**Kick-off: walking exoskeleton for gait training**

A group of public rehabilitation hospitals is tendering for a powered lower limb walking exoskeleton. It trains people who have lost control of their legs through spinal injury or stroke. They walk with two forearm crutches, and a therapist follows behind. We expect to build 100 a year. The tender weighs price and repair cost, so each must cost us no more than EUR 18,000 to make.

**Wearers**
- 1.60 to 1.90 m tall, up to 100 kg, hips up to 400 mm wide.
- Thighs up to 500 mm round, calves up to 420, waists up to 1,000.
- Changing wearers should need no tools.
- They wear ordinary lace-up shoes. Many feel nothing in their legs, so no metal may press on the foot. Padding on trunk, thighs and calves must come off for washing.

**Movement and loads**
- Hips: 20 degrees back to 90 forward. Knees: straight to 90 degrees. Both reach 150 degrees/s.
- It raises the heaviest wearer's limp leg until the thigh is level, with the knee bent square.
- The toes must clear the floor in the swing. In stance, the ball of the foot, 120 mm ahead of the ankle, carries 1,000 N.
- Wearers sit down and stand up in it, helped by their crutches.
- The therapist needs a hold on each side that takes a 400 N backward pull.

**Size and supply**
- At most 40 kg with crutches, shoes and tablet.
- At its widest setting it passes an 800 mm doorway, crutches apart.
- 48 V battery, 2.5 hours at a mean 110 W.
- The therapist reads the hospitals' 7-inch tablet, 176 x 104 x 8.5 mm with USB-C, while walking behind.

**Safety**
- A stop button cuts the drives even if one part of its circuit fails.
- Joints hold without power, and staff can release each by hand.
- IEC 60601-1 and IEC 80601-2-78 apply.

The designer's answer:

## What a 100 kg wearer asks of the joints

**Hip.** With the thigh level, the knee bent square and the leg at its longest, the wearer's limp leg puts 6.5 kg at 0.33 m and 6.1 kg at 0.47 m. I estimate the machine's own leg at 7.0 kg at 0.24 m and 4.3 kg at 0.47 m. Together: 9.81 x (2.1 + 2.9 + 1.7 + 2.0) = 85 N m, for seconds.

**Ankle.** 1,000 N x 0.12 m = 120 N m.

**Sideways.** The ball of the foot lies about 0.14 m inward of the thigh's spar, so stance bends the thigh by 140 N m.

## Keeping the joints flat

| Drive | At the brief's limits | Result |
|---|---|---|
| Motor and planetary gearhead along the joint axis | Gearhead, motor and brake are 46 + 45 + 18 = 109 mm long, and a last gear stage is still missing | Stands out where forearms and crutches swing |
| Flat motor with strain wave gear | Thin enough | Four precision gear sets weigh too much on EUR 18,000 |
| Screw actuator on a 60 mm crank | 1.7 kN in mid-range, but 4.4 kN at the ends of a 135 degree hip | Heavy, and in the way of a seat |
| Motor along the thigh, bevel pair at the joint | Joint 74 mm thick | Chosen |

The motor lies behind the spar, inside a thigh 137 mm deep.

## One drive, used four times

Hips and knees share one drive, so 100 machines need 400, alike but for the housing's hand and a loom guide at the hips. Housing A serves the right knee and left hip; its mirror image serves the others.

- **Ratio:** 28 x 44/10 = 123.
- **Rated torque:** 0.42 N m x 123 x 0.88 = 45 N m.
- **Speed:** 3,800 rpm / 123 = 185 degrees/s.
- **Peak torque:** 102 N m, set by the gearhead's 24 N m limit.
- **Brake:** 0.8 N m x 123 = 99 N m at the joint without power. It slips at 22.4 N m on the gearhead's output, plus friction, so when shut it also limits the gearhead's load to about its 24 N m peak.
- **Bearing:** one crossed roller bearing, 50 x 80 x 13. Its moment in stance is about 100 N m, so its equivalent load is 1.0 + 2 x 100/65 = 4.1 kN against a rating of 20.9 kN.
- **Stops:** lugs on the output disc meet one in the housing. The controller keeps 2 degrees off them.

## Ankles without motors

A driven ankle would add about 1 kg of motor, gearhead, brake and bearing to each foot. A spring lifts the toes instead: it is squeezed 36 mm at about 1.1 N/mm, 53.5 mm from the axis, which gives 2.2 N m with the shank upright. A knob screw sets the forward stop and takes 120 / 0.056 = 2.1 kN.

The foot plate is 4 mm hardened stainless steel, thin enough to lie in a shoe. Its screw heads lie flush. A 4 mm insole covers the plate, and 6 mm foam covers its upright part and the fork. Holes in that foam would leave the ankle pin and three screw heads bare, so it is only thinned there, to 3 mm. On the upright part it rises up to 3 mm past the plate's top edge.

## Lengths and width

Thigh and shank are each 430 mm, plus or minus 40 in steps of 10. A slider runs in a box tube, pins fix the lengths and levers take out the play. A plain clamp would need no holes, but it could creep under body weight.

The thigh slider is weakest at a pin hole over its nut channel. There the longest setting gives 140,000 N mm / 1,130 mm³ = about 125 MPa from the sideways bending alone, at every step, so it is 7075 aluminium rather than 6061. The drive's torque and the stress peak at the hole come on top, and a crack would drop the wearer, so the slider must pass a life test.

A hand wheel and lead screw move each hip from 15 mm inward to 35 mm outward. A lever then clamps the slide.

## Materials and processes for 100 a year

No piece that we make needs a mould or a casting pattern.

| Pieces | Material | Process and what it asks |
|---|---|---|
| Housings, output discs, hip arms, sliders, rockers | 7075-T6 | Milled; most deep pockets have 6.5 mm corners |
| Thigh spar, shank link, pelvic beam | 6061-T6 box tube | Sawn, then milled or drilled |
| Bevel gears | 16MnCr5 | Turned, teeth milled, case-hardened, seats ground |
| Back plate; lids, hatches and back cover | 6061-T6; 5052-H32 | Laser cut; the cover is bent |
| Cuff shells | 6061-T6 | Laser cut and rolled |
| Foot plates | Stainless 420 | Laser cut, bent once, drilled, hardened |
| Motor covers, tablet holder and bezel, hand wheels | PA12 | Powder printed and painted; cover skins 2 mm |
| Handles | 6063-T6 tube | Bent soft, then aged |
| Corset shell, cuff wings | ABS | Cut flat, curved over a form |
| Pads; straps | Foam; webbing | Cut; ankle pads are glued up from two 3 mm layers |

Motors, gearheads, brakes, bearings, levers, buckles, battery and switches are bought.

## Power, stop and looms

The 48 V, 7 Ah battery holds 336 Wh. The stop button has two contacts, each feeding one of two relays in series. The brake supply conducts only while both contacts are shut, so either one cuts rail and brakes.

One loom a side loops from the back unit to the hip arm, where a hatch covers its plug. A flat spiral of 220 mm takes the hip's turn by bending. A second loop crosses the thigh. No cable runs below the knee.

## Building and servicing it

1. Assemble back frame, pelvic beam, slides and hip arms.
2. Build and wire each drive at the bench and bond it to its spar or slider.
3. Hang the hip drives, slide in the knee drives, then add shanks and feet.
4. Fit handles, electronics, battery and the remaining looms, and zero the angle sensors with the legs straight.
5. Close lids and covers; add cuffs, tablet, brake key and corset.

The knee's cap peels off to reach its screws. Spar and slider are bonded to their housings, so those are replaced together.

## Check against the brief

| Target | Verdict |
|---|---|
| 1.60 to 1.90 m | Met only for average proportions: thigh and shank each 390 to 470 mm, against about 0.245 x height = 392 to 466 mm. Legs differ by more than the 2 to 4 mm to spare, so wearers at both ends must be measured, and the travel lengthened if it falls short |
| Hips up to 400 mm | Met between the arm lids, about 440 mm; to be tested at the corset, which is 290 mm wide inside its pad and must spread |
| Thigh, calf and waist girths | To be tested on wearers |
| No tools to change wearers | Missed in part: lengths and width need none. Screws at the calf cuffs and a hexagon nut at the ankle stop would need keys, so two levers clamp each calf cuff sideways and a knurled nut locks the stop by hand. The thigh cuffs are still set sideways with screws: a lever behind the thigh would lie on the seat, so a hand clamp clear of it has to be worked out. The model below doesn't have it, and can't be released until it is made and all tests are passed. A stop that backs out would let the wearer fall forward, so the nut's hold must be tested in walking |
| Ordinary shoes | Insole and filler are drawn to size 43. Plate and insole take 8 mm under the foot, upright part and foam 10 mm beside it, so whether a foot of that size still goes in must be tried. Glued to the plate, insole and filler would tie the machine to that size, so they are glued only to each other, and hook-and-loop tape holds the insole on the plate. A set for each other size from 37 to 46 is to come in the box, but isn't in the model yet; small ones are to be tested, as the plate is about 230 mm long |
| No metal on the foot; washing | Foot to be tested: foam covers foot plate and fork where they face it, but only 3 mm over the ankle pin's head and three screw heads, and whether that keeps their pressure off must be tried. Behind the ankle the spring's cheek, its screw heads and the stop's nut are bare, only about 4 mm further out than the foam's face; whether the heel stays clear of them must be tried too. Trunk, thigh and calf pads come off; foot pads are glued and only wiped |
| Hip and knee ranges | Knee met: 0 to 103 degrees. Hip -28 to 103 from upright, but the back unit leans 10 forward, so it goes only 18 back from the trunk's line. That misses the 20, and the hip's stop lugs must move by at least 2 degrees |
| 150 degrees/s | Met at 48 V: 185 at rated torque. Near empty, at about 13 x 3 = 39 V, that torque leaves less than 185 x 39/48 = 150, which misses the target, so the battery's cut-off must be set from the motor's curve |
| Raise the limp leg | 85 of 102 N m by estimate; to be tested |
| Toe clearance | To be tested |
| 1,000 N on the ball of the foot | To be tested: the foot plate is estimated at 700 MPa against a yield near 1,200. It returns at every step, so fatigue has to be worked out too |
| Sitting and standing up | To be tested: both knees give 204 N m at peak, crutches the rest |
| 400 N on a handle | To be tested: about 75 MPa bending at the cross screw's hole, before the stress peak at its edge, and 400 N x 0.124 m = 50 N m that twists the tube in its clamp |
| 40 kg | To be weighed: 34.8 kg is the design figure, but the links add up to 8.0 + 2 x (3.5 + 7.0 + 4.3) + 1.8 = 39.4 kg, a thin margin |
| 800 mm doorway | Met: 2 x (232 + 35 + 51) = 636 mm over the thigh levers |
| 2.5 h at 110 W | 275 of 336 Wh; to be tested |
| Tablet | Fits a bed of 176.6 x 104.6 mm behind the wearer; its USB-C socket is assumed in the middle of the left edge, which the hospitals have yet to confirm; reading it on the move is to be tested |
| Stop after one fault; standards | Two channels; to be tested and assessed |
| Hold and release without power | To be tested: the brakes hold 99 N m a joint, and each is released with a 3 mm key. Kept elsewhere it could be missing when a wearer is stuck, so it has a clip on the back cover |
| EUR 18,000 | Not costed, nor are repairs, which the tender weighs too; both must be priced before release. The shared drive, the bevel pair and mould-free processes serve it |

**Trade-offs I accept**
- Peak torque is available only below half speed.
- A straight leg held level at full length would ask about 110 N m, so the controller must bend the knee.
- If a straight knee takes the whole 120 N m, it rests on its stop lugs.
- The legs swing only fore and aft, and the shanks lean inward by a fixed 3 degrees.
- The feet have no sensors. A step begun on the loaded leg would drop the wearer, so a tilt sensor on the main board must first show that the weight has shifted; whether that suffices is to be tested.
- The ankle spring works at high stress on every step and needs a life test.

design.py (build123d, millimetres) builds the pieces and their assembly, and ends with product, the parts list, where each made piece names the folder of its shop programs. Its other words: bodies: what moves as one, the first standing still; joins: how the copies of a body hold; joints: a tree, each at 0 in the pose drawn; stops: copies that meet at the end of a range; couples: gears, screws, belts and cables; springs: their two ends; order: each copy with the way it comes from, and how far; show: about six seconds of the product at work; beside: lies by the product; carries: the load of its use; yearly: how many are made in a year; spec: the ratings, loads, sizes and flows of such a product; drives: what moves each axis; tools: tool points with their payload; balances: it walks, flies, swims or balances; harnesses: wires and cables with their ends, holds and runs, cut to length. Part 1 of 5:

FILE: design.py
"""Lower limb walking exoskeleton: driven hips and knees, sprung ankles, settings for pelvis width and leg lengths.

Product frame: x to the wearer's right, y forward, z up.
Leg pieces are drawn for the right leg: x forward, y up, z outward along the joint axes.
"""
import functools
import math

from build123d import *


# ---- Skeleton
THIGH = 430
SHANK = 430
HIP_X = 232  # middle plane to the apex of a hip's bevel pair
LEAN = 10  # the back unit leans forward
CANT = 3  # the shanks lean inward
LENGTH_TRAVEL = 40  # each way, thigh and shank: wearers of 1.60 to 1.90 m
LENGTH_STEP = 10
WIDTH_RANGE = (-15, 35)  # each side; at the narrowest the cuffs still pass each other
HIP_RANGE = (-30, 105)  # between the hard stops; the controller keeps 2 degrees off them
KNEE_RANGE = (-2, 105)
ANKLE_SWING = 15
SWING, STANCE = (27, 48, 6), (-5, 1, 6)  # flexion of hip, knee and ankle
HEEL_STRIKE, PUSH_OFF, HIGH_STEP = (20, 6, -4), (-14, 10, 14), (68, 85, 8)
POSE = {"right": SWING, "left": STANCE}
LIMB_KG = (6.5, 4.2, 1.9)  # what the limp leg of a wearer of 100 kg lays on thigh cuff, shank cuff and foot plate

# ---- Bevel pair
MODULE = 2.75
PINION_TEETH = 10
WHEEL_TEETH = 44
PRESSURE_ANGLE = 22.5
ADDENDUM = 0.85  # stub teeth, in modules
SHIFT = 0.25
BACKLASH = 0.1  # off each gear
FACE_WIDTH = 16
CONE = MODULE * math.hypot(PINION_TEETH, WHEEL_TEETH) / 2
BEVEL_RATIO = WHEEL_TEETH / PINION_TEETH
GEARHEAD_RATIO = 28

# ---- Joint housing: origin at the apex of the bevel pair, y toward the middle of the thigh
DISC_R = 73
WALL = 3.5
HOUSING_TOP = 30
HOUSING_LOW = -30.7
SHOULDER = 80  # where the spar begins
RIDGE_X = -15  # behind it the outer face slopes down
FACET = 29
MOTOR_TILT = 9  # the motor lies behind the spar
MOTOR_FACE = 76
GEAR_ROOF = -8
INNER_R = 6.5  # inside corners of deep pockets
ROLLER = (50, 80, 13)  # crossed roller bearing: bore, outside, width
ROLLER_LOW = -30.5
ROLLER_TOP = ROLLER_LOW + ROLLER[2]
NOSE_BEARING, NOSE_AT, NOSE_BOSS = (8, 22, 7), 34, -13.5  # 608, open: grease from the plug passes through it to the teeth
NECK_BEARING, NECK_AT = (20, 37, 9), 62.5  # 6904
NOSE_JOURNAL, NOSE_SEAT = NOSE_BEARING[0] + 0.009, NOSE_BEARING[1] + 0.01  # m5, H7, clearance C3: only the turning ring is tight
NECK_JOURNAL, NECK_SEAT = NECK_BEARING[0] + 0.012, NECK_BEARING[1] + 0.01  # m5, H7, clearance C3
NOSE_WAVE = (17.8, 21.6, 0.3, 1.2)  # wave washer that preloads the pinion: bore, outside, sheet, fitted height (2.06 free)
MESH_SHIM = (27, 37, 0.5)  # behind the neck bearing, picked from 0.3 to 0.7 to set the mesh
ROLLER_SHIM, ROLLER_NIP = (70, 80, 0.2), 0.04  # picked from 0.1 to 0.35 to suit the width of the bearing's outer ring
PINION_TAIL = (14, 97.5)  # diameter, end
KEY, KEY_AT, KEY_DEPTH, HUB_KEYWAY = (5, 20), 85.5, 3, 2.3  # DIN 6885 A
HOLLOW_R = 17
LEDGE_Z = -17  # seat of the encoder board
WIRE_ANGLE, WIRE_WAY_D = 134, 11  # the way from the hollow into the motor cover
GREASE_AT, PLUG_SEAT, PLUG_SUNK = 30, 18, 3.5
FACE_PANEL, FACE_PANEL_SUNK = (32, 64, 42, 75), 0.6
LUG_R, LUG_ARC, LUG_TOP = (63, 68.5), 14, -22.5  # hard stops: a lug in the housing, between two on the output disc
CAP_T = 4
OUTPUT_TOP, OUTPUT_LOW = -32, -44  # faces of the output disc
RECESS_Z = -35.2
SEAL = (70, 72.5, 1.5)  # felt ring: radii, thickness; the housing's rim squeezes it by an eighth
MAGNET_TOP, MAGNET_SEAT, POST_THREAD = -21.3, (6.1, 3), (4, 6.5)
ENCODER_HOLES, ENCODER_PADS_Y = [(-8, -10.5), (8, -10.5)], -4.2
CUFF_ARM_HOLES, CUFF_ARM_DOWELS = [(49, 72), (65, 72), (57, 59)], [(36, 74), (66, 49)]
CUFF_DOWEL, CUFF_DOWEL_DEEP, CUFF_DOWEL_SEAT, CUFF_DOWEL_SLIP = (6, 16), 10, 5.98, 6.02  # two take the push of a cuff; its screws only clamp
RELIEF_AT, RELIEF_D = 55.5, 22  # lightening holes in an output disc
GUIDE_NOTCH = (21, 6.4, 2.3)  # in the spigot's end, for the tabs of the loom guide: reach, width, depth

# ---- Motor and gearhead, along the motor axis
GEARHEAD_D, GEARHEAD_L, GEARHEAD_FLANGE, GEARHEAD_HUB = 42, 46, 8, 22
CAN_D, CAN_L, CAN_WALL = 55, 43, 7
CAN_PILOT = 22
STATOR_D, STATOR_BORE, STACK, STACK_AT = 50, 35, 14, 12.5
ROTOR_BORE = 26
ROTOR_BEARING = (8, 16, 5)  # 688
ROTOR_JOURNAL, ROTOR_SEAT = ROTOR_BEARING[0] + 0.006, ROTOR_BEARING[1] + 0.01  # k5, H7
ROTOR_WAVE = (12.8, 15.6, 0.2, 0.9)  # on the rear bearing, which floats
STUB_D, STUB_FLAT, STUB_FLATS = 6, 2.5, [(-13, -1), (43, 53)]
END_CAP_AT, END_CAP_TOP = 34.5, 45
END_SCREW_AT, END_THREAD = 38.5, 6.5
END_SCREW_ANGLES = (30, 150, 270)
LEAD_D, LEAD_AT, LEAD_ANGLES = 6, 30.5, (76, 104)
BRAKE_D, BRAKE_L, BRAKE_SUNK = 56, 18, 2.5
RELEASE_AT, RELEASE_D, RELEASE_REACH = 10, 5.5, 34  # the brake's hand release springs back, and ends under the cover's skin
RELEASE_SOCKET = (3.6, 6)  # takes a 3 mm hexagon key, ISO 2936, as its handle
RELEASE_KEY = (3, 63, 20)  # across flats, long arm, short arm
RELEASE_CLIP, CLIP_FLOOR = (10, 20, 6), 2  # holds the key on the back cover

# ---- Servo board and covers
BOARD_T = 1.6
SERVO_BOARD = (46, 98)
SERVO_X, SERVO_Y, SERVO_Z = 47, 141, -10
SERVO_HOLES = [(x, y) for x in (-19, 19) for y in (-25, 25)]
SERVO_PAD, SERVO_PEG_X, SERVO_PLUG_Y, SERVO_PEG_PITCH = (20, 36), 18.4, 40, 4.7
SERVO_PAD_T, SERVO_PAD_GAP = 1, 0.8
CARRIER_TOP, CARRIER_T, CARRIER_FOOT = -4, 3, 6
CARRIER_SCREW_X, CARRIER_SCREW_Z = 9, -15
STANDOFF = 15
COVER_REAR, COVER_CROWN, COVER_END, COVER_WALL = -64, -25, 194, 2
COVER_SEAM = -1
COVER_BOSSES = [(-49, 104), (-51, 187.5)]
COVER_POST, POST_SUNK = (17, 117), 3
HOOD_MOUTH, HOOD_W, HOOD_HOLE = (-24, SERVO_Y + SERVO_PLUG_Y, -35.2), 14, 8  # where the thigh loom leaves the inner cover
LOOM_SLOT, LOOM_THROAT, COVER_PLAY = 8, 5.6, 0.3  # from there to the seam, so that the cover goes on over the plugged loom

# ---- Thigh spar
SPAR_W, SPAR_T, TUBE_WALL = 50, 30, 3
SPAR_X = DISC_R - SPAR_W / 2
SPAR_START, SPAR_END = SHOULDER + 1, 308  # from the hip
PLAY = 0.2  # a side, of whatever slides in a tube
DRAWN_OVER = PLAY - 0.05  # the levers draw it against the outer wall
KNEE_OVER = PLAY + DRAWN_OVER  # and the knee drive with its slider
SLIDER_W = SPAR_W - 2 * (TUBE_WALL + PLAY)
SLIDER_LOW, SLIDER_TOP = TUBE_WALL, SPAR_T - TUBE_WALL - 2 * PLAY
SLIDER_END, SLIDER_WEB = 309, 20  # from the knee; underside of its web
TONGUE_END, TONGUE_ROOT = 123, 2  # a housing's tongue is a fork of the slider's full depth; radius at its root
TENON_W, TENON_AT, TENON_PLAY, TENON_R = 23, SHOULDER + 0.5, 0.04, 5.2  # the fork's gap, which the slider's tenon fills at the knee
TONGUE_DOWELS, DOWEL_Z = (90, 115), (SLIDER_LOW + SLIDER_TOP) / 2  # from the front through both prongs
DOWEL, SPAR_DOWEL, DOWEL_SEAT, DOWEL_SLIP = (10, 40), (10, SPAR_W), 9.98, 10.02  # they take 140 N m sideways and the joint's torque
LEVER_AT, THIGH_WINDOW_AT = 172, 222  # from the hip
THIGH_PINS = (212, 262)  # the lower one stays clear of the knee's tongue
THIGH_NUT = (29, 26)
THIGH_PIN_Z = 11
THRUST_PLATE, THRUST_SEAT = (40, 28), 0.8

# ---- Shank, measured down from the knee
TAB_W, TAB_END, TAB_SEAT = 48, 143, OUTPUT_LOW + 2
TAB_HOLES = [(-11, -108), (11, -108), (0, -131)]
TAB_DOWELS = [(-14, -124), (14, -124)]
LINK_W, LINK_TOP = 44, 185
LINK_T = 30  # room for the ankle's two bushes
BAR_W, BAR_T = LINK_W - 2 * (TUBE_WALL + PLAY), LINK_T - 2 * (TUBE_WALL + PLAY)
BAR_TOP, BAR_END, BAR_WEB, BAR_SEAT = 90, 313, 5, 6
SHANK_LEVERS = (225, 249)
SHANK_PIN_AT = 266  # one hole serves all nine settings
SHANK_WINDOW_AT = 294

# ---- Ankle and foot
ANKLE_BUSH = (20, 23, 11.5, 30)  # ISO 3547: bore, outside, length, flange
PIN_SEAT, PIN_END, PIN_TIGHT = 22, 16, 0.04  # the ankle pin's head is pressed flush into the link's inner wall, its collar into the outer one
PIN_THREAD, PIN_HOLLOW, PIN_WASHER = (6, 12), (14, 11), (6.4, 25, 1.5)
FORK_TOPS, FORK_R, NOSE_TOP = (10, 82), 3.2, 75
ROCKER_T, ROCKER_HUB, ROCKER_FILLET = 20.8, 20, 8  # the hub lies inside the link's fork
TAIL_ANGLE, TAIL_R = 27, 56  # the rocker's tail points up and back
TAIL_LOW, CROWN_R, CROWN_HALF = -7.8, 20, 8  # its underside is crowned, and meets the middle of the stop's tip at every setting
SPRING_D, SPRING_WIRE, SPRING_SEAT, SPRING_FITTED, SPRING_FREE, SPRING_COILS = 18, 1.6, 2, 44, 80, 13
SPRING_R = 53.5  # from the ankle's axis
JAW_LOW, STOP_REACH, STOP_KNOB_L = -40, 16, 40  # screwed in 15 further, the knob stops the shank upright
JAW_ROOT, JAW_BACK = -66, -76  # faces of the spring block's back, which carries the stop's jaw
NOSE_HOLES = [(-10, 68), (10, 68), (0, 42)]
STIRRUP_Y, STIRRUP_HALF = -33, 32
STIRRUP_HOLES, STIRRUP_HOLE, STIRRUP_SINK = [(x, STIRRUP_Y - 8) for x in (-11, 11)], 6, 11.2  # the heads lie flush
STIRRUP_PINS, STIRRUP_PIN = [(-24, STIRRUP_Y), (24, STIRRUP_Y)], (6, 18)  # they take the ankle's moment
ANKLE_H, FOOT_T, SOLE_T = 88, 4, 16
STIRRUP_TOP, FOOT_BEND, FLANGE_ROOT, FLANGE_END, FLANGE_H = 23, 8, 56, 85, 16  # the stirrup runs forward as a flange along the insole
BALL = (120, 50)  # ball of the foot, on the insole: forward and inward
INSOLE_T, FOOT_PAD_T, PAD_LAP, PAD_SKIN = 4, 6, 3, 3  # foam over foot plate and fork where they face the foot; how far it laps an edge; what is left over pin and screw heads
CHEEK_T = 3

# ---- Cuffs
THIGH_CUFF_R, THIGH_CUFF = 80, (142, -126)  # outside radius; centre from the knee, up and outward
SHANK_CUFF_R, SHANK_CUFF = 70, (-162, -140)  # wings and straps close round thighs of 400 to 550 and calves of 340 to 470
CUFF_H, CUFF_T, CUFF_FLAT, CUFF_SIDE = 104, 3, 15, 29  # a cuff is a rounded square; half of its flats, length of the shell's sides
PAD_T = 8
STRAP_W, STRAP_T, STRAP_Z, WEB_PLAY = 30, 2, 35, 0.3
SHELL_END, WING_START = 20, 23  # degrees round the inner corner: from here the inner side is a wing that hinges on the straps
STRAP_RIVETS, WING_RIVETS, LADDER_RIVETS, RIVET_HOLE = (-8, 0), (-65, -35), (45, 65), 4.3  # degrees from the rear, outward
LADDER_W, LADDER_START, LADDER_TAIL, LADDER_TOOTH = 22, 35, 80, (4, 1)  # its ends in degrees; pitch and height of its teeth
BUCKLE_L, BUCKLE_BASE, BUCKLE_RIVETS = 40, 4.6, (-10, 10)
RAIL_T, RAIL_PITCH = 10, 16
RAIL_HOLES = [(x, y) for x in (-RAIL_PITCH / 2, RAIL_PITCH / 2) for y in (-RAIL_PITCH / 2, RAIL_PITCH / 2)]
CUFF_ARM_T = 10

# ---- Back unit, in its own leaning frame: x forward, y up, z to the right
PACK_HALF, SIDE_T, SIDE_FLOOR = 92, 8, 2.5
PLATE_REAR, PLATE_T, PLATE_HALF = -165, 4, PACK_HALF + 2.5
PACK_LOW, PACK_TOP, SPINE_TOP = -85, 278, 446
PACK_LINE = [(PLATE_REAR, PACK_LOW), (-245, PACK_LOW), (-260, 84), (-243, PACK_TOP)]  # inside of the cover
SHEET_T = 1.5
HUB = (-195, 72)  # axis of the pelvic beam
BEAM_W, BEAM_H, BEAM_WALL, BEAM_HALF = 40, 60, 4, 150
SLIDE_W, SLIDE_H, SLIDE_START = BEAM_W - 2 * (BEAM_WALL + PLAY), BEAM_H - 2 * (BEAM_WALL + PLAY), 17
SLIDE_HOLES = [(x, y) for x in (-9, 9) for y in (-19, 19)]
NUT_AT, NUT_L, NUT_SCREW_Y = 74, 20, 10
NUT_WINDOW, NUT_WINDOW_R = 36, 3.2  # the slide's window round the nut
BLOCK_T, BLOCK_REAR, BLOCK_TOP, BLOCK_SUNK, PINCH_Y = 18, -243, 168, 7, 158
BLOCK_HOLES = [(-232, 40), (-232, 104), (-178, 116), (-190, 32)]
BEAM_SCREW_Y = 14
COLLAR_L, COLLAR_REAR, COLLAR_WALL, WIDTH_LEVER = 20, 14, 6.5, (8, 20)  # the clamp at each mouth of the beam
COLLAR_AT = BEAM_HALF - COLLAR_L / 2
ARM_TOP, ARM_SEAT = -8, 3
SPINDLE_END, SPINDLE_SOCKET, SPINDLE_THREAD, SPINDLE_FLAT = -24, (10.1, 16), (4, 7), 4
LEAD_SCREW_L, LEAD_THREAD_L, CROSS_PIN, CROSS_PIN_Z = 185, 75, (3, 14), -16
HUB_R, HUB_T, HUB_FLOOR = 50, 28, 14
ARM_ROOT, ARM_STEP_WALL = 6, 9  # the arm rises from its disc round the housing: radius of the root, wall behind it
ARM_STEP_R = DISC_R + ARM_ROOT
LID_HOLES = [(45, 45), (62, -24), (-62, -24), (-141, 136), (-148, 76)]
ARM_WIRE_WAY = [(-34, 20), (-35.5, 60), (-52, 84)]
COIL_R, COIL_DEEP, FOIL_T = 42, 7, 0.5  # the hip loom lies round the axis in a flat spiral between two foils, and winds up as the hip flexes
COIL_Z = OUTPUT_LOW + COIL_DEEP / 2
COIL_WINDOW = (13.6, 16, 135, 175)  # passes the loom's plug, then the guide swings in it: radius, width, start, arc
GUIDE_TURN, GUIDE_AT, GUIDE_BEND, GUIDE_R, GUIDE_TOP = 45, 10, 10, 15.2, LEDGE_Z + 3  # the elbow that takes the spiral's inner end into the housing
ARM_WIRE_EXIT = [(-115, 80), (-133, 44)]
HATCH_ANGLE, HATCH_END, HATCH_SCREW = 135, 120, (95, 25)  # over the leg's plug pair; along and across the arm
ARM_DIMPLE = (-92, 100)
LEG_PLUG = (-78, 88, -17)
WIRE_W, WIRE_DEEP, LOOM_D = 11, 7.5, 5
WIRE_Z = OUTPUT_LOW + WIRE_DEEP / 2
TIE_Z = 52
HANDLE = (-218, 138)
HANDLE_D, HANDLE_WALL, HANDLE_BEND, HANDLE_X, HANDLE_H = 28, 2, 85, 238, 180
HEAD_W, HEAD_H, HEAD_D, HEAD_SOCKET = 54, 70, 42, 18
BUTTON_Y, LID_SCREW_X = 46, 19
GLAND = (-205, 10)
POWER_SWITCH, CHARGE_SOCKET, STOP_BUTTON = (-218, 238), (-222, 200), (-218, 232)
BATTERY, BATTERY_Y = (120, 108, 70), -24
BUTTON_DEPTH, SWITCH_DEPTH, STOP_DEPTH, TAB_L, TAB_PITCH = 18, 30, 28, 5, 4
BATTERY_STRAP_W = 56
CUSHION, CUSHION_GAP = (110, 96, 3), 2
BATTERY_STUDS = [(x, BATTERY_Y + y) for x in (-74, 74) for y in (-18, 18)]
MAIN_BOARD, MAIN_Y, MAIN_LIFT = (120, 110), 215, 6
MAIN_HOLES = [(x, y) for x in (-55, 55) for y in (-50, 50)]
MAIN_PLUGS = {"J1": (0, -48), "J2": (36, -45), "J3": (-36, -45), "J4": (30, 2), "J5": (46, 6), "J6": (-48, 6), "J7": (52, -14), "J8": (-52, -14), "J9": (-50, 26)}
TABLET, TABLET_AT, TABLET_TILT = (176, 104, 8.5), (-232, 338), 17
BEZEL, BEZEL_SUNK = (196, 112, 13), 5.5
BEZEL_HOLES = [(x, y) for x in (-93, 93) for y in (-42, 42)]
TABLET_KEY = (22, 12)  # power key on its right edge: place, length
USB_PLUG, USB_LOW, USB_LEAD = (7, 12, 9.5), -3, (-80, 0, -0.6)  # U-turn plug in its left edge: depth, width, top; underside; where its lead leaves
HOLDER_SHELF, HOLDER_SCREW_X, HOLDER_SCREW_Z = 310, -178, 87.5  # the screws stand in the middle of the holder's side walls
HOLDER_INSERTS = [(-25, 294), (25, 294)]
CORSET_W, CORSET_D, CORSET_R, CORSET_H, CORSET_Y, CORSET_T, CORSET_GAP = 310, 215, 90, 220, 155, 2, 50
GROIN = 60  # in front the hard shell ends this much higher, over a seated wearer's thighs; the foam below it folds
CORSET_BAR, CORSET_SCREW_X, CORSET_BARS = (120, 25, 4), 50, (-90, 90)
BAR_HOLE, BAR_SINK = 6.5, 11.2
CORSET_SLIT, SLIT_AT = (4, 60), (-10, 5)  # one in each side; degrees round the rear corner, height
LOOP_W, LOOP_LEG, LOOP_ANGLE = 20, 22, 35  # two webbing loops hang the pad on each side of the shell's top edge
CORSET_HOLES = [(x, y) for x in (-CORSET_SCREW_X, CORSET_SCREW_X) for y in CORSET_BARS]
BELT_W, BELT_Z, BELT_RIVETS = 50, (-23, 39), (-13, 13)
BELT_BAR, BELT_TAIL, KEEPER_AT = (30, 4), 78, 62  # the buckle's bars: place, diameter; tail and its keeper in degrees. Waists of 800 to 1100
SHOULDER_X, SHOULDER_W, SHOULDER_T = 68, 50, 4
SHOULDER_SCREWS, STRAP_END = (292, 386), 20
CHEST_BUCKLE, CHEST_SLOPE, CHEST_BAR = (-6, 368), 42, (22, SHOULDER_T)  # it opens a shoulder strap, and sets it over 190
CHEST_BEND, SEWN_FROM, SEWN_ARC = 60, 36, 40
BACK_PAD_T = 15
SIDE_SCREWS = (-68, 20, 150, 255)
PLATE_NUTS = [*[(x, CORSET_Y + y) for x, y in CORSET_HOLES], *[(x, y) for x in (-SHOULDER_X, SHOULDER_X) for y in SHOULDER_SCREWS]]

# ---- Crutches: tip on the floor, root of the grip
CRUTCH_L, FOREARM_LEAN = 915, 24
CRUTCHES = [((710, -172, 0), (410, 58, 838)), ((-500, 495, 0), (-347, 321, 880))]

# ---- Standard fasteners: locked with compound, or with a nylon patch where they pass through ABS
PITCH = {2: 0.4, 2.5: 0.45, 3: 0.5, 4: 0.7, 5: 0.8, 6: 1, 8: 1.25, 10: 1.5}
CLEARANCE = {2: 2.4, 2.5: 2.9, 3: 3.4, 4: 4.5, 5: 5.5, 6: 6.6, 8: 9}
CAP_HEAD = {2: 3.8, 2.5: 4.5, 3: 5.5, 4: 7, 5: 8.5, 6: 10}
BUTTON_HEAD = {3: 5.7, 4: 7.6, 5: 9.5, 6: 10.5}


def polar(r, degrees):
    return (r * math.cos(math.radians(degrees)), r * math.sin(math.radians(degrees)))


def circle_of(r, count, start=0):
    return [polar(r, start + 360 * k / count) for k in range(count)]


def swung(point, degrees):
    return tuple(Vector(point).rotate(Axis.Z, degrees))[:2]


def tail(x, y):
    """A point of the ankle, given across and along its spring."""
    return swung((x, y), -TAIL_ANGLE)


WHEEL_HOLES = circle_of(50, 8, 22.5)
CAP_HOLES = circle_of(21, 8, 22.5)
GEARHEAD_HOLES = circle_of(25, 4, 45)
CAN_HOLES = circle_of(14.5, 4, 45)
BRAKE_HOLES = circle_of(23, 3, 90)
HATCH_HOLES = [swung((HATCH_SCREW[0], way * HATCH_SCREW[1]), HATCH_ANGLE) for way in (-1, 1)]
HUB_HOLES = circle_of(33, 4)
CHEEK_HOLES = [tail(-69, -34), tail((JAW_ROOT + JAW_BACK) / 2, 10), tail(-67, 56)]
SETTINGS = range(-LENGTH_TRAVEL, LENGTH_TRAVEL + 1, LENGTH_STEP)
AXIAL = Rot(0, 0, MOTOR_TILT) * Rot(-90, 0, 0)  # z along the motor
ENCODER = Rot(0, 0, WIRE_ANGLE - 90)
GUIDE = ENCODER * Rot(0, 0, GUIDE_TURN)
HUB_ON_ARM = Rot(0, 0, -LEAN) * Pos(*HUB)
CANTED = Pos(0, -TAB_END, TAB_SEAT) * Rot(CANT, 0, 0) * Pos(0, TAB_END, BAR_SEAT - BAR_T / 2)  # the shank link on the knee disc
STIRRUP = Pos(0, ANKLE_H) * Rot(0, 0, CANT) * Rot(0, -90, 0)  # its outer face on the foot plate: x forward, y up from the ankle
FOREARM = Pos(0, 0, CRUTCH_L) * Rot(FOREARM_LEAN, 0, 0)
ON_CHEST = Pos(*CHEST_BUCKLE) * Rot(0, 0, CHEST_SLOPE)  # x up along the strap
OVER = Rot(0, 180, 0)


# ======== Features

def level(z):
    return Plane.XY.offset(z)


def facing(way, *points):
    """Places at the points, with z along way."""
    return [Plane(origin=p, z_dir=way).location for p in points]


def on_top(z, spots):
    return [Pos(x, y, z) for x, y in spots]


def underneath(z, spots):
    return [Pos(x, y, z) * OVER for x, y in spots]


def round_body(profile):
    """A solid of revolution about z from (radius, z) corners."""
    return Solid.revolve(Face(Wire.make_polygon([(r, 0, z) for r, z in profile])), 360, Axis.Z)


def turn(*profile):
    add(round_body(profile))


def bore(places, *steps):
    """Stepped holes down from the places; a step is (diameter, depth)."""
    tool = round_body([(0, 0), *[(d / 2, -depth) for d, depth in steps], *([(0, -steps[-1][1])] if steps[-1][0] else [])])
    add([tool.moved(place) for place in places], mode=Mode.SUBTRACT)


def drill(places, d, depth):
    bore(places, (d, 0), (d, depth))


def tap(places, d, depth):
    """Blind threads, drilled three pitches deeper."""
    core, floor = d - PITCH[d], depth + 3 * PITCH[d]
    bore(places, (d, 0), (d, depth), (core, depth), (core, floor), (0, floor + 0.18 * core))


def counterbore(places, d, sunk, depth):
    bore(places, (CAP_HEAD[d] + 1, 0), (CAP_HEAD[d] + 1, sunk), (CLEARANCE[d], sunk), (CLEARANCE[d], depth))


def countersink(places, d, depth):
    bore(places, (2.24 * d, 0), (CLEARANCE[d], (2.24 * d - CLEARANCE[d]) / 2), (CLEARANCE[d], depth))


def span(x0, x1, y0, y1, r=0, mode=Mode.ADD, at=Location()):
    """A rectangle by its sides, in the open sketch."""
    with Locations(at * Pos((x0 + x1) / 2, (y0 + y1) / 2)):
        RectangleRounded(x1 - x0, y1 - y0, r, mode=mode) if r else Rectangle(x1 - x0, y1 - y0, mode=mode)


def outline(*corners, mode=Mode.ADD):
    turning = sum(a[0] * b[1] - a[1] * b[0] for a, b in zip(corners, corners[1:] + corners[:1]))
    Polygon(*(corners if turning > 0 else corners[::-1]), align=None, mode=mode)


def slot(a, b, width, mode=Mode.ADD):
    SlotCenterPoint((Vector(a) + Vector(b)) / 2, b, width, mode=mode)


def sector(r0, r1, middle, arc, mode=Mode.ADD):
    inner, outer = (Edge.make_three_point_arc(*[polar(r, middle + k * arc / 2) for k in (-1, 0, 1)]) for r in (r0, r1))
    add(Face(Wire([outer, Edge.make_line(outer @ 1, inner @ 1), inner, Edge.make_line(inner @ 0, outer @ 0)])), mode=mode)


def corners(sketch, inside=None):
    """The sharp corners of a sketch: all, or only the inside or outside ones."""
    found = []
    for face in sketch.faces():
        for vertex in face.vertices():
            at = Vector(vertex)
            ways = [edge % end * (1 - 2 * end) for edge in face.edges() for end in (0, 1) if (edge @ end - at).length < 1e-4]
            between = ways[0] + ways[-1]
            if between.length > 0.05 and inside != face.is_inside(at + between.normalized() * 0.05):
                found.append(vertex)
    return found


def other_hand(part):
    with BuildPart() as other:
        add(part.mirror(Plane.YZ))
    return other.part


def bent_line(*points):
    """The middle line of a bent strip through (x, y) ends and (x, y, radius) corners."""
    at, edges = Vector(points[0]), []
    for before, (x, y, r), after in zip(points, points[1:-1], points[2:]):
        corner = Vector(x, y)
        come, go = (corner - Vector(before[:2])).normalized(), (Vector(after[:2]) - corner).normalized()
        reach = r * math.tan(math.radians(come.get_angle(go)) / 2)
        edges += [Edge.make_line(at, corner - come * reach), Edge.make_tangent_arc(corner - come * reach, come, corner + go * reach)]
        at = corner + go * reach
    return [*edges, Edge.make_line(at, points[-1])]


def turning_line(start, heading, *stretches):
    """The middle line of a strip; a stretch is a straight length, or (radius, degrees to the left)."""
    at, way, edges = Vector(start), Vector(polar(1, heading)), []
    for stretch in filter(None, stretches):
        if isinstance(stretch, tuple):
            centre = at + Vector(0, 0, math.copysign(*stretch)).cross(way)
            edges.append(Edge.make_tangent_arc(at, way, centre + (at - centre).rotate(Axis.Z, stretch[1])))
        else:
            edges.append(Edge.make_line(at, at + way * stretch))
        at, way = edges[-1] @ 1, edges[-1] % 1
    return edges


def strip(line, thickness, width):
    """A strip of even thickness along a middle line, centred on z = 0."""
    def beside(edge, off):
        points = [edge @ u + Vector(0, 0, off).cross(edge % u) for u in (0, 0.5, 1)]
        return Edge.make_line(points[0], points[2]) if edge.geom_type == GeomType.LINE else Edge.make_three_point_arc(*points)

    left, right = ([beside(edge, way * thickness / 2) for edge in line] for way in (1, -1))
    ends = [Edge.make_line(left[0] @ 0, right[0] @ 0), Edge.make_line(left[-1] @ 1, right[-1] @ 1)]
    extrude(Face(Wire.combine(left + right + ends, 1e-5)[0]).moved(Pos(0, 0, -width / 2)), width, dir=(0, 0, 1))


def box_tube(plane, w, h, wall, length):
    with BuildSketch(plane) as section:
        RectangleRounded(w, h, wall)
        Rectangle(w - 2 * wall, h - 2 * wall, mode=Mode.SUBTRACT)
    extrude(section.sketch, length)


def scale_ticks(z, middle):
    """Engraved marks at each setting of a length."""
    with BuildSketch(level(z)) as ticks:
        for step in SETTINGS:
            for way in (-1, 1):
                slot((way * 5.5, middle + step), (way * 11, middle + step), 1.2)
    extrude(ticks.sketch, -0.3, mode=Mode.SUBTRACT)


# ======== The drive, the same at hips and knees

def cone_angle(teeth):
    return math.asin(MODULE * teeth / 2 / CONE)


def on_cone(teeth, distance, height):
    """(radius, distance along the axis) of a point that stands height over the pitch cone at the teeth's large end."""
    sin, cos = math.sin(cone_angle(teeth)), math.cos(cone_angle(teeth))
    return (distance * (sin + height / CONE * cos), distance * (cos - height / CONE * sin))


def gap_edges(teeth, shift):
    """Flank, round root and flank of the tooth gap on +y, on the back cone: involutes of the equivalent spur gear."""
    alpha, pitch = math.radians(PRESSURE_ANGLE), CONE * math.tan(cone_angle(teeth))
    base = pitch * math.cos(alpha)
    low, high = max(base, pitch - (ADDENDUM - shift) * MODULE), pitch + (ADDENDUM + shift + 0.1) * MODULE
    half = (MODULE * (math.pi / 2 - 2 * shift * math.tan(alpha)) + BACKLASH) / (2 * pitch) - math.tan(alpha) + alpha
    flank = []
    for k in range(7):
        r = low + (high - low) * k / 6
        roll = math.acos(base / r)
        angle = half + math.tan(roll) - roll
        flank.append(Vector(r * math.sin(angle), *on_cone(teeth, CONE, r * math.cos(angle) - pitch)))
    right = Edge.make_spline(flank)
    left = Edge.make_spline([Vector(-p.X, p.Y, p.Z) for p in flank[::-1]])
    return [left, Edge.make_tangent_arc(left @ 1, left % 1, right @ 0), right]


def cut_teeth(teeth, shift, at):
    edges = gap_edges(teeth, shift)
    crest = Vector(0, *on_cone(teeth, CONE, 2 * MODULE))
    gap = Wire([*edges, Edge.make_line(edges[2] @ 1, crest), Edge.make_line(crest, edges[0] @ 0)])
    tool = Solid.make_loft([gap.scale(f, about=(0, 0, 0)) for f in (0.66, 1.04)], ruled=True)
    add([tool.moved(at * Rot(0, 0, 360 * k / teeth)) for k in range(teeth)], mode=Mode.SUBTRACT, clean=False)


def wheel_profile():
    (r0, z0), (r1, z1) = (on_cone(WHEEL_TEETH, d, (ADDENDUM - SHIFT) * MODULE) for d in (CONE - FACE_WIDTH, CONE))
    seat, lip = ROLLER[1] / 2, ROLLER_TOP + 2.5
    return [(35, lip), (43.5, lip), (r0, -z0), (r1, -z1), (r1, -20.5), (55, -23.5), (55, OUTPUT_TOP + 0.5), (54.5, OUTPUT_TOP),
            (seat + 0.3, OUTPUT_TOP), (seat, OUTPUT_TOP + 0.3), (seat, ROLLER_TOP), (35, ROLLER_TOP)]


def make_bevel_wheel():
    with BuildPart() as wheel:
        turn(*wheel_profile())
        tap(underneath(OUTPUT_TOP, WHEEL_HOLES), 5, 9)
        cut_teeth(WHEEL_TEETH, -SHIFT, OVER)
    return wheel.part


def pinion_profile():
    (r0, z0), (r1, z1) = (on_cone(PINION_TEETH, d, (ADDENDUM + SHIFT) * MODULE) for d in (CONE - FACE_WIDTH, CONE))
    nose, neck, shank, end = NOSE_JOURNAL / 2, NECK_JOURNAL / 2, PINION_TAIL[0] / 2 - 0.01, PINION_TAIL[1]
    collar = NOSE_AT + NOSE_BEARING[2]
    return [(0, NOSE_AT), (nose - 0.5, NOSE_AT), (nose, NOSE_AT + 0.5), (nose, collar), (5.5, collar), (5.5, z0), (r0, z0), (r1, z1), (r1, 61), (12, 61),
            (12, NECK_AT), (neck, NECK_AT), (neck, 71.5), (neck - 0.5, 72), (shank + 0.8, 72), (shank, 72.8), (shank, end - 0.8), (shank - 0.8, end), (0, end)]


def make_bevel_pinion():
    with BuildPart() as pinion:
        turn(*pinion_profile())
        with BuildSketch(Plane.XZ.offset(-PINION_TAIL[0] / 2)):
            with Locations((0, KEY_AT)):
                SlotOverall(KEY[1], KEY[0], rotation=90)
        extrude(amount=KEY_DEPTH, mode=Mode.SUBTRACT)
        cut_teeth(PINION_TEETH, SHIFT, Rot(0, 0, 180 / PINION_TEETH))
    return pinion.part


def housing_plan(grow=0):
    """The disc, the corner that carries the spar and the boss for the gearhead."""
    rear, front = swung((-23 - grow, MOTOR_FACE + grow), MOTOR_TILT), swung((24, MOTOR_FACE + grow), MOTOR_TILT)
    with BuildSketch() as plan:
        Circle(DISC_R + grow)
        outline((0, 0), (DISC_R + grow, 0), (DISC_R + grow, SHOULDER + grow), (15, SHOULDER + grow), front, rear, polar(DISC_R + grow, 125))
        fillet([v for v in corners(plan, inside=True) if v.X < 0], 12 - grow)
    return plan.sketch


def facet_plane():
    return Plane(origin=(RIDGE_X, 0, HOUSING_TOP), x_dir=(0, 1, 0), z_dir=Vector(0, 0, 1).rotate(Axis.Y, -FACET))


def tongue_dowels(x):
    return facing((1, 0, 0), *[(x, y, DOWEL_Z) for y in TONGUE_DOWELS])


@functools.cache
def make_housing_a():
    """Right knee and left hip. The inside is."""
    room, column, tilted, nose_floor = DISC_R - WALL, 29, Rot(0, 0, MOTOR_TILT), MOTOR_FACE - NOSE_AT + NOSE_WAVE[3]
    with BuildPart() as housing:
        extrude(housing_plan().moved(Pos(0, 0, HOUSING_LOW)), HOUSING_TOP - HOUSING_LOW)
        with BuildSketch(facet_plane()):
            Rectangle(200, 200)
        extrude(amount=40, mode=Mode.SUBTRACT)
        with BuildPart():  # forked tongue: inside the spar at a hip, round the slider's tenon at a knee
            with BuildSketch(Plane((SPAR_X, 0, SLIDER_LOW))) as fork:
                span(-SLIDER_W / 2, SLIDER_W / 2, SHOULDER - 5, TONGUE_END)
                span(-TENON_W / 2, TENON_W / 2, TENON_AT, TONGUE_END + 20, INNER_R, Mode.SUBTRACT)
                tips = fork.vertices().group_by(Axis.Y)[-1].sort_by(Axis.X)
                fillet(tips[1:3], TENON_R + 0.3)
                chamfer(fork.vertices().group_by(Axis.Y)[-1].sort_by(Axis.X)[::3], 1)
            extrude(amount=SLIDER_TOP + TONGUE_ROOT - SLIDER_LOW)
            with BuildSketch(Plane.YZ):
                span(SHOULDER, TONGUE_END + 20, SLIDER_TOP, HOUSING_TOP + 20, TONGUE_ROOT)
            extrude(amount=DISC_R, mode=Mode.SUBTRACT)
            drill(tongue_dowels(DISC_R), DOWEL_SEAT, SPAR_W)
        with BuildSketch(level(HOUSING_TOP)):
            span(*FACE_PANEL, 5)
        extrude(amount=-FACE_PANEL_SUNK, mode=Mode.SUBTRACT)
        with BuildSketch(level(HOUSING_LOW)) as race:  # the output disc's lugs run in here, up to the housing's own
            Circle(room)
            sector(LUG_R[0], DISC_R, 90 + MOTOR_TILT, LUG_ARC, Mode.SUBTRACT)
            fillet(corners(race, inside=False), 3.2)
        extrude(amount=-21.5 - HOUSING_LOW, mode=Mode.SUBTRACT)
        with BuildSketch(level(-21.5)) as gears:  # room for the wheel
            Circle(room - 0.5)
            span(-40, 40, NECK_AT - 0.3, 80, mode=Mode.SUBTRACT, at=tilted)
            fillet(corners(gears), INNER_R)
        extrude(amount=GEAR_ROOF + 21.5, mode=Mode.SUBTRACT)
        for rear, roof, step in ((-46, 9, 0.4), (RIDGE_X + 1, HOUSING_TOP - WALL, 0.8)):  # lightening under the slope and under the flat
            with BuildSketch(level(GEAR_ROOF)) as pocket:
                Circle(room - 0.5 - step)
                Circle(column + step, mode=Mode.SUBTRACT)
                span(-80, 23, 8, 80, mode=Mode.SUBTRACT, at=tilted)
                span(-80, 80, 56, 80, mode=Mode.SUBTRACT, at=tilted)
                span(-80, rear, -80, 80, mode=Mode.SUBTRACT)
                fillet(corners(pocket, inside=False), INNER_R)
            extrude(amount=roof - GEAR_ROOF, mode=Mode.SUBTRACT)
        spigot, end = ROLLER[0] / 2, ROLLER_LOW + 0.1
        turn((0, end), (spigot - 0.5, end), (spigot, end + 0.5), (spigot, ROLLER_TOP), (column, ROLLER_TOP), (column, GEAR_ROOF), (0, GEAR_ROOF))
        with BuildSketch(level(NOSE_BOSS)) as boss:  # round the pinion's nose bearing
            span(-13, 13, 0, 50, at=tilted)
            Circle(42.5, mode=Mode.INTERSECT)
            Circle(column)
            fillet(corners(boss, inside=True), INNER_R)
        extrude(amount=GEAR_ROOF - NOSE_BOSS)
        drill(underneath(HOUSING_LOW, [(0, 0)]), 2 * HOLLOW_R, LEDGE_Z - HOUSING_LOW)
        with BuildSketch(Plane(ENCODER).offset(end)):
            SlotOverall(2 * GUIDE_NOTCH[0], GUIDE_NOTCH[1], rotation=90)
        extrude(amount=GUIDE_NOTCH[2], mode=Mode.SUBTRACT)
        with BuildSketch(Plane(ENCODER).offset(LEDGE_Z)) as hollow:  # the wires turn in here
            Circle(HOLLOW_R - 0.5)
            span(-20, 20, -20, -6.5, mode=Mode.SUBTRACT)
            fillet(corners(hollow), INNER_R)
        extrude(amount=HOUSING_TOP - 8 - LEDGE_Z, mode=Mode.SUBTRACT)
        drill(facing((*polar(1, WIRE_ANGLE), 0), (*polar(DISC_R + 1, WIRE_ANGLE), 0)), WIRE_WAY_D, DISC_R - 13)
        bore([AXIAL * Pos(0, 0, MOTOR_FACE)], (NECK_SEAT + 1, 0), (NECK_SEAT, 0.5), (NECK_SEAT, MOTOR_FACE - 41.5), (NOSE_SEAT, MOTOR_FACE - 41.5),
             (NOSE_SEAT, nose_floor), (15, nose_floor), (15, MOTOR_FACE - 26))
        tap([AXIAL * p for p in on_top(MOTOR_FACE, GEARHEAD_HOLES)], 4, 9.2)
        bore([tilted * Pos(0, GREASE_AT, HOUSING_TOP)], (PLUG_SEAT, 0), (PLUG_SEAT, PLUG_SUNK), (6, PLUG_SUNK), (6, 13.5), (5, 13.5), (5, 25))
        bore([Pos(0, 0, HOUSING_TOP)], (PLUG_SEAT, 0), (PLUG_SEAT, PLUG_SUNK), (6, PLUG_SUNK), (6, 8))  # a hook leads the wires round their turn through here
        tap(underneath(end, CAP_HOLES), 4, 9.2)
        tap([ENCODER * p for p in underneath(LEDGE_Z, ENCODER_HOLES)], 2, 4.2)
        tap(underneath(HOUSING_LOW, CUFF_ARM_HOLES), 6, 12)
        drill(underneath(HOUSING_LOW, CUFF_ARM_DOWELS), CUFF_DOWEL_SEAT, CUFF_DOWEL_DEEP)
        tap(facing((0, 1, 0), *[(SERVO_X + x, SHOULDER, CARRIER_SCREW_Z) for x in (-CARRIER_SCREW_X, CARRIER_SCREW_X)]), 4, 7.2)
    return housing.part


def make_housing_b():
    """Right hip and left knee."""
    return other_hand(make_housing_a())


def cap_profile():
    return [(16, 0), (30.5, 0), (31, 0.5), (31, CAP_T - 0.5), (30.5, CAP_T), (16, CAP_T), (15.5, CAP_T - 0.5), (15.5, 0.5)]


def make_bearing_cap():
    with BuildPart() as cap:
        turn(*cap_profile())
        countersink(on_top(CAP_T, CAP_HOLES), 4, CAP_T)
    return cap.part


def guide_line(run_out=0):
    """The loom's way through its guide, seen from the hip's axis: down the hollow, and round into the spiral's plane."""
    return turning_line((GUIDE_BEND / 2, GUIDE_TOP + run_out), -90, GUIDE_TOP + run_out - COIL_Z - GUIDE_BEND, (GUIDE_BEND, -90), run_out)


@functools.cache
def make_loom_guide_a():
    """Left hip. It turns with the housing, so the loom lies still where it passes bearing cap, magnet post and encoder board."""
    reach, width, depth = GUIDE_NOTCH
    inner, outer, low = GUIDE_BEND - LOOM_D / 2 - 1.2, GUIDE_BEND + LOOM_D / 2 + 0.4, ROLLER_LOW
    side = Plane(GUIDE * Plane.XZ.offset(-GUIDE_AT).location)
    with BuildPart() as guide:
        with BuildSketch(side):
            span(inner - GUIDE_BEND / 2, outer - GUIDE_BEND / 2, COIL_Z + GUIDE_BEND, GUIDE_TOP)
            with Locations((-GUIDE_BEND / 2, COIL_Z + GUIDE_BEND)):
                sector(inner, outer, -45, 90)
        extrude(amount=GUIDE_BEND - inner, both=True)
        Cylinder(GUIDE_R, -2 * OUTPUT_LOW, mode=Mode.INTERSECT)
        with BuildSketch(Plane(GUIDE).offset(low)):  # ring that lines the hollow
            Circle(HOLLOW_R - 0.2)
            Circle(HOLLOW_R - 2, mode=Mode.SUBTRACT)
            span(-2, outer - GUIDE_BEND / 2, GUIDE_AT + LOOM_D / 2 + 0.2, HOLLOW_R - 2.2)
            span(-2, 4, HOLLOW_R - 3, HOLLOW_R - 1)
        extrude(amount=8)
        with BuildSketch(Plane(ENCODER).offset(low)):  # tabs under the bearing cap
            SlotOverall(2 * reach - 0.4, width - 0.4, rotation=90)
            Circle(HOLLOW_R - 1, mode=Mode.SUBTRACT)
        extrude(amount=depth - 0.2)
        with BuildSketch(Plane(GUIDE * Pos(GUIDE_BEND / 2, GUIDE_AT, GUIDE_TOP + 1))):  # the wires go in one by one between its lips
            Circle(LOOM_D / 2)
            span(0, LOOM_D, -1.2, 1.2)
        sweep(path=side.location * Wire(guide_line(1)), mode=Mode.SUBTRACT)
    return guide.part


def make_loom_guide_b():
    return other_hand(make_loom_guide_a())


def make_glide_foil():
    with BuildPart() as foil:
        with BuildSketch():
            Circle(COIL_R - 0.3)
            Circle(GUIDE_R + 0.8, mode=Mode.SUBTRACT)
        extrude(amount=FOIL_T)
    return foil.part


def magnet_post_profile():
    low, seat, floor = RECESS_Z - 1.5, MAGNET_SEAT[0] / 2, MAGNET_TOP - MAGNET_SEAT[1]
    return [(0, low), (4.1, low), (4.47, low + 0.4), (4.47, MAGNET_TOP), (seat, MAGNET_TOP), (seat, floor), (0, floor)]


def make_magnet_post():
    with BuildPart() as post:
        turn(*magnet_post_profile())
        tap(underneath(RECESS_Z - 1.5, [(0, 0)]), *POST_THREAD)
    return post.part


def radial(z, angles, r=CAN_D / 2):
    return [Rot(0, 0, a) * Pos(r, 0, z) * Rot(0, 90, 0) for a in angles]


def can_profile():
    r, seat, stator = CAN_D / 2, ROTOR_SEAT / 2, STATOR_D / 2 + 0.02
    return [(6.5, -2), (CAN_PILOT / 2 - 0.5, -2), (CAN_PILOT / 2 - 0.02, -1.5), (CAN_PILOT / 2 - 0.02, 0), (r - 2, 0), (r, 2), (r, CAN_L), (stator + 0.5, CAN_L), (stator, CAN_L - 0.5),
            (stator, STACK_AT), (23.8, STACK_AT), (23.8, CAN_WALL), (seat + 0.4, CAN_WALL), (seat, CAN_WALL - 0.4), (seat, CAN_WALL - ROTOR_BEARING[2]), (6.5, CAN_WALL - ROTOR_BEARING[2])]


def make_motor_can():
    with BuildPart() as can:
        turn(*can_profile())
        countersink(on_top(CAN_WALL, CAN_HOLES), 3, CAN_WALL)
        countersink(radial(END_SCREW_AT, END_SCREW_ANGLES), 3, 3)
        drill(radial(LEAD_AT, LEAD_ANGLES), LEAD_D, 3)
    return can.part


def end_cap_profile():
    r, seat, spigot, floor = CAN_D / 2, ROTOR_SEAT / 2, STATOR_D / 2, END_CAP_AT + ROTOR_BEARING[2] + ROTOR_WAVE[3]
    return [(seat + 0.4, END_CAP_AT), (spigot - 0.5, END_CAP_AT), (spigot, END_CAP_AT + 0.5), (spigot, CAN_L), (r, CAN_L), (r, END_CAP_TOP - 0.5), (r - 0.5, END_CAP_TOP),
            (6.5, END_CAP_TOP), (6.5, floor), (seat, floor), (seat, END_CAP_AT + 0.4)]


def make_motor_end_cap():
    with BuildPart() as cap:
        turn(*end_cap_profile())
        tap(radial(END_SCREW_AT, END_SCREW_ANGLES, STATOR_D / 2), 3, END_THREAD)
        tap(on_top(END_CAP_TOP, BRAKE_HOLES), 2.5, 5.3)
    return cap.part


def rotor_shaft_profile():
    stub, journal, seat = STUB_D / 2 - 0.01, ROTOR_JOURNAL / 2, ROTOR_BORE / 2 - 0.02
    low, high = STACK_AT - 2, STACK_AT + STACK + 2
    return [(0, -12), (stub - 0.5, -12), (stub, -11.5), (stub, 1), (journal - 0.5, 1), (journal, 1.5), (journal, CAN_WALL), (5.2, CAN_WALL), (5.2, low - 2), (14, low - 2), (14, low),
            (seat, low), (seat, high - 0.5), (seat - 0.5, high), (5.2, high), (5.2, END_CAP_AT), (journal, END_CAP_AT), (journal, 40), (journal - 0.5, 40.5), (stub, 40.5), (stub, 51.5), (stub - 0.5, 52), (0, 52)]


def make_rotor_shaft():
    with BuildPart() as shaft:
        turn(*rotor_shaft_profile())
        with BuildSketch(Plane.XZ.offset(-STUB_FLAT)):  # flats that drive the sun gear and the brake disc
            for ends in STUB_FLATS:
                span(-STUB_D, STUB_D, *ends)
        extrude(amount=-2, mode=Mode.SUBTRACT)
    return shaft.part


def lug_angles(low, high):
    """Where the two lugs stand on an output disc that turns from low to high against its housing."""
    return [90 + MOTOR_TILT - LUG_ARC - high, 90 + MOTOR_TILT + LUG_ARC - low]


KNEE_LUGS = lug_angles(-KNEE_RANGE[1], -KNEE_RANGE[0])
HIP_LUGS = [-angle for angle in lug_angles(*HIP_RANGE)]
PILOT_TOP = ROLLER_LOW + ROLLER_NIP - ROLLER_SHIM[2]  # its shim meets the bearing before the disc meets the wheel


def output_face(lugs, reliefs):
    """What an output disc has toward the drive: the pilot that clamps the bearing, screws, magnet seat and stop lugs."""
    pilot = ROLLER[1] / 2 - 0.02
    turn((0, OUTPUT_TOP), (pilot, OUTPUT_TOP), (pilot, PILOT_TOP - 0.3), (pilot - 0.3, PILOT_TOP), (0, PILOT_TOP))
    drill(on_top(PILOT_TOP, [(0, 0)]), 68, PILOT_TOP - RECESS_Z)
    drill(on_top(RECESS_Z, [(0, 0)]), 9, 1.5)
    countersink(underneath(OUTPUT_LOW, [(0, 0)]), 4, 9)
    counterbore(underneath(OUTPUT_LOW, WHEEL_HOLES), 5, 5.5, OUTPUT_TOP - OUTPUT_LOW)
    drill(on_top(OUTPUT_TOP, [polar(RELIEF_AT, a) for a in reliefs]), RELIEF_D, 9)
    with BuildSketch(level(OUTPUT_TOP)) as stops:
        for angle in lugs:
            sector(*LUG_R, angle, LUG_ARC)
        fillet([v for v in corners(stops) if math.hypot(v.X, v.Y) > LUG_R[0] + 1], 2.5)
    extrude(stops.sketch, LUG_TOP - OUTPUT_TOP)


def make_board_carrier():  # heat sink of the servo board
    half, plate = SERVO_BOARD[0] / 2, CARRIER_TOP - CARRIER_T
    with BuildPart() as carrier:
        with BuildSketch(level(CARRIER_TOP)):
            span(-half, half, SHOULDER, SERVO_Y + 31, 2)
        extrude(amount=-CARRIER_T)
        with BuildSketch(level(plate)):
            span(-15, 15, SHOULDER, SHOULDER + CARRIER_FOOT)
        extrude(amount=CARRIER_SCREW_Z - 5 - plate)
        with BuildSketch(level(plate)):
            with Locations(*[(x, SERVO_Y + y) for x, y in SERVO_HOLES]):
                Circle(3.2)
        extrude(amount=SERVO_Z - plate)
        with BuildSketch(level(plate)):  # pedestal under the transistors
            with Locations((0, SERVO_Y)):
                RectangleRounded(*SERVO_PAD, 2)
        extrude(amount=SERVO_Z + SERVO_PAD_GAP - plate)
        drill(on_top(CARRIER_TOP, [(x, SERVO_Y + y) for x, y in SERVO_HOLES]), 3, CARRIER_TOP - SERVO_Z)
        drill(facing((0, -1, 0), *[(x, SHOULDER, CARRIER_SCREW_Z) for x in (-CARRIER_SCREW_X, CARRIER_SCREW_X)]), CLEARANCE[4], CARRIER_FOOT)
    return carrier.part


def make_thermal_pad():
    with BuildPart() as pad:
        with BuildSketch():
            RectangleRounded(*SERVO_PAD, 2)
        extrude(amount=SERVO_PAD_T)
    return pad.part


def make_joint_seal():
    with BuildPart() as seal:
        with BuildSketch():
            Circle(SEAL[1])
            Circle(SEAL[0], mode=Mode.SUBTRACT)
        extrude(amount=SEAL[2])
    return seal.part


def bare_board(size, holes, pegs=()):
    with BuildPart() as board:
        with BuildSketch():
            RectangleRounded(*size, 2)
            with Locations(*holes):
                Circle(1.6, mode=Mode.SUBTRACT)
        extrude(amount=BOARD_T)
        if pegs:
            drill(on_top(BOARD_T, pegs), 3, BOARD_T)
    return board.part


def make_servo_board():
    return bare_board(SERVO_BOARD, SERVO_HOLES, [(SERVO_PEG_X, 0), *[(SERVO_PEG_X, end * SERVO_PLUG_Y + way * SERVO_PEG_PITCH / 2) for end in (-1, 1) for way in (-1, 1)]])


def make_main_board():
    return bare_board(MAIN_BOARD, MAIN_HOLES)

ENCODER_OUTLINE = [(-15.5, -1), (-4.5, 4), (4.5, 4), (15.5, -1), (14, -8), (9.5, -13.4), (4, -15.8), (-4, -15.8), (-9.5, -13.4), (-14, -8)]


def make_encoder_board():
    with BuildPart() as board:
        with BuildSketch():
            outline(*ENCODER_OUTLINE)
            with Locations(*ENCODER_HOLES):
                Circle(1.1, mode=Mode.SUBTRACT)
        extrude(amount=BOARD_T)
    return board.part


def cover_body(inset):
    """The skin round motor and board, or the room inside it."""
    half = HOUSING_TOP - inset
    with BuildPart() as skin:
        with BuildSketch(Plane.XZ.offset(-30)):
            with BuildLine():
                back = EllipticalCenterArc((COVER_CROWN, 0), COVER_CROWN - COVER_REAR - inset, half, start_angle=90, arc_size=180)
                Polyline(back @ 1, (DISC_R - inset, -half), (DISC_R - inset, half), back @ 0)
            make_face()
        extrude(amount=30 + inset - COVER_END)
        fillet(skin.edges().group_by(Axis.Y)[-1] + skin.edges().filter_by(Axis.Y).group_by(Axis.X)[-1], 6 - inset)
    return skin.part


@functools.cache
def cover_shell():
    """Both halves of a motor cover, before they are parted."""
    with BuildPart() as shell:
        add(cover_body(0))
        add(cover_body(COVER_WALL), mode=Mode.SUBTRACT)
        with BuildPart():  # screw bosses, and the wall that closes down on the housing's slope
            extrude(housing_plan(0.4 + COVER_WALL).moved(Pos(0, 0, 7)), HOUSING_TOP)
            with BuildSketch():
                span(RIDGE_X, 90, -90, 90)
            extrude(amount=40, mode=Mode.SUBTRACT)
            with BuildSketch(Plane(AXIAL).offset(MOTOR_FACE - 5)):
                Rectangle(GEARHEAD_D + 5, GEARHEAD_D + 5)
            extrude(amount=20, mode=Mode.SUBTRACT)
            with Locations(*COVER_BOSSES, COVER_POST):
                Cylinder(5, 2 * HOUSING_TOP)
            add(cover_body(1), mode=Mode.INTERSECT)
        extrude(housing_plan(0.4), 40, both=True, mode=Mode.SUBTRACT)
        brake = AXIAL * Pos(0, 0, MOTOR_FACE + GEARHEAD_L + END_CAP_TOP)
        drill([brake * Pos(0, 0, BRAKE_L + 0.6)], BRAKE_D + 0.8, BRAKE_L + 1.2)
        with BuildSketch(Plane(brake * Plane.YZ.location)):  # gate of the brake's hand release
            span(-RELEASE_D / 2 - 0.5, RELEASE_D / 2 + 0.5, RELEASE_AT - 3.5, RELEASE_AT + 7.5, 1)
        extrude(amount=COVER_REAR, mode=Mode.SUBTRACT)
        x, y, z = HOOD_MOUTH
        floor = z - HOOD_HOLE / 2 - 0.5
        with BuildSketch(Plane.XZ.offset(-y)):  # a hood leads the thigh loom out to the rear
            outline((x, 1 - HOUSING_TOP), (x, floor - COVER_WALL), (x + 14, floor - COVER_WALL), (x + 38, 1 - HOUSING_TOP))
        extrude(amount=HOOD_W / 2, both=True)
        with BuildSketch(Plane.XZ.offset(-y)):
            outline((x + COVER_WALL, 2.8 - HOUSING_TOP), (x + COVER_WALL, floor), (x + 13.5, floor), (x + 37, 2.8 - HOUSING_TOP))
        extrude(amount=HOOD_W / 2 - COVER_WALL, both=True, mode=Mode.SUBTRACT)
        with BuildSketch(Plane.YZ.offset(x)):  # seat of the bushing, open to the side
            with Locations((y, z)):
                Circle(HOOD_HOLE / 2)
            span(y, y + HOOD_W, z - LOOM_THROAT / 2, z + LOOM_THROAT / 2)
        extrude(amount=COVER_WALL, mode=Mode.SUBTRACT)
    return shell.part


def loom_slot(inset, mode=Mode.ADD):
    """Through the hood's side and the inner cover's end, up to the seam."""
    x, y, z = HOOD_MOUTH
    with BuildSketch(Plane.YZ.offset(x + COVER_WALL + inset)) as way:
        span(y + HOOD_W / 2 - COVER_WALL, COVER_END + 1, z - LOOM_THROAT / 2 + inset, 0)
    extrude(way.sketch, LOOM_SLOT - 2 * inset, mode=mode)


@functools.cache
def make_outer_cover_a():
    with BuildPart() as cover:
        with BuildSketch(level(COVER_SEAM)):
            span(-90, DISC_R - SPAR_W - 0.6, 0, 220)
        extrude(amount=40)
        loom_slot(COVER_PLAY)  # a finger shuts the inner cover's slot behind the loom
        add(cover_shell(), mode=Mode.INTERSECT)
        drill(underneath(COVER_SEAM, COVER_BOSSES), 4, 8)
        counterbore(on_top(HOUSING_TOP, [COVER_POST]), 3, POST_SUNK, HOUSING_TOP - COVER_SEAM)
    return cover.part


def make_outer_cover_b():
    return other_hand(make_outer_cover_a())


@functools.cache
def make_inner_cover_a():
    posts = [(SERVO_X + x, SERVO_Y + y) for x, y in SERVO_HOLES]
    with BuildPart() as cover:
        add(cover_shell())
        split(bisect_by=level(COVER_SEAM), keep=Keep.BOTTOM)
        with BuildSketch(level(SERVO_Z - BOARD_T - STANDOFF)):
            with Locations(*posts):
                Circle(4.5)
        extrude(amount=-2)
        countersink(underneath(-HOUSING_TOP, posts), 3, 4)
        counterbore(underneath(-HOUSING_TOP, COVER_BOSSES), 3, HOUSING_TOP + COVER_SEAM - 11, HOUSING_TOP)
        drill(on_top(COVER_SEAM, [COVER_POST]), 4, 9)
        loom_slot(0, Mode.SUBTRACT)
    return cover.part


def make_inner_cover_b():
    return other_hand(make_inner_cover_a())


# ======== Thigh

def make_thigh_spar():
    """From the hip housing toward the knee."""
    with BuildPart() as spar:
        box_tube(Plane(origin=(0, SPAR_END, SPAR_T / 2), x_dir=(1, 0, 0), z_dir=(0, -1, 0)), SPAR_W, SPAR_T, TUBE_WALL, SPAR_END - SPAR_START)
        drill(tongue_dowels(SPAR_W / 2), DOWEL_SLIP, SPAR_W)
        drill(on_top(SPAR_T, [(0, LEVER_AT)]), 8.2, TUBE_WALL)
        with BuildSketch(level(SPAR_T)):  # seat that keeps the lever's thrust plate from turning
            with Locations((0, LEVER_AT)):
                SlotOverall(THRUST_PLATE[0] + 0.2, THRUST_PLATE[1] + 0.2)
        extrude(amount=-THRUST_SEAT, mode=Mode.SUBTRACT)
        drill(facing((1, 0, 0), *[(SPAR_W / 2, y, THIGH_PIN_Z) for y in THIGH_PINS]), 6.2, SPAR_W)
        with BuildSketch(level(SPAR_T)):  # window over the scale
            span(-8, 8, THIGH_WINDOW_AT - 12, THIGH_WINDOW_AT + 12, 3.5)
        extrude(amount=-TUBE_WALL, mode=Mode.SUBTRACT)
    return spar.part
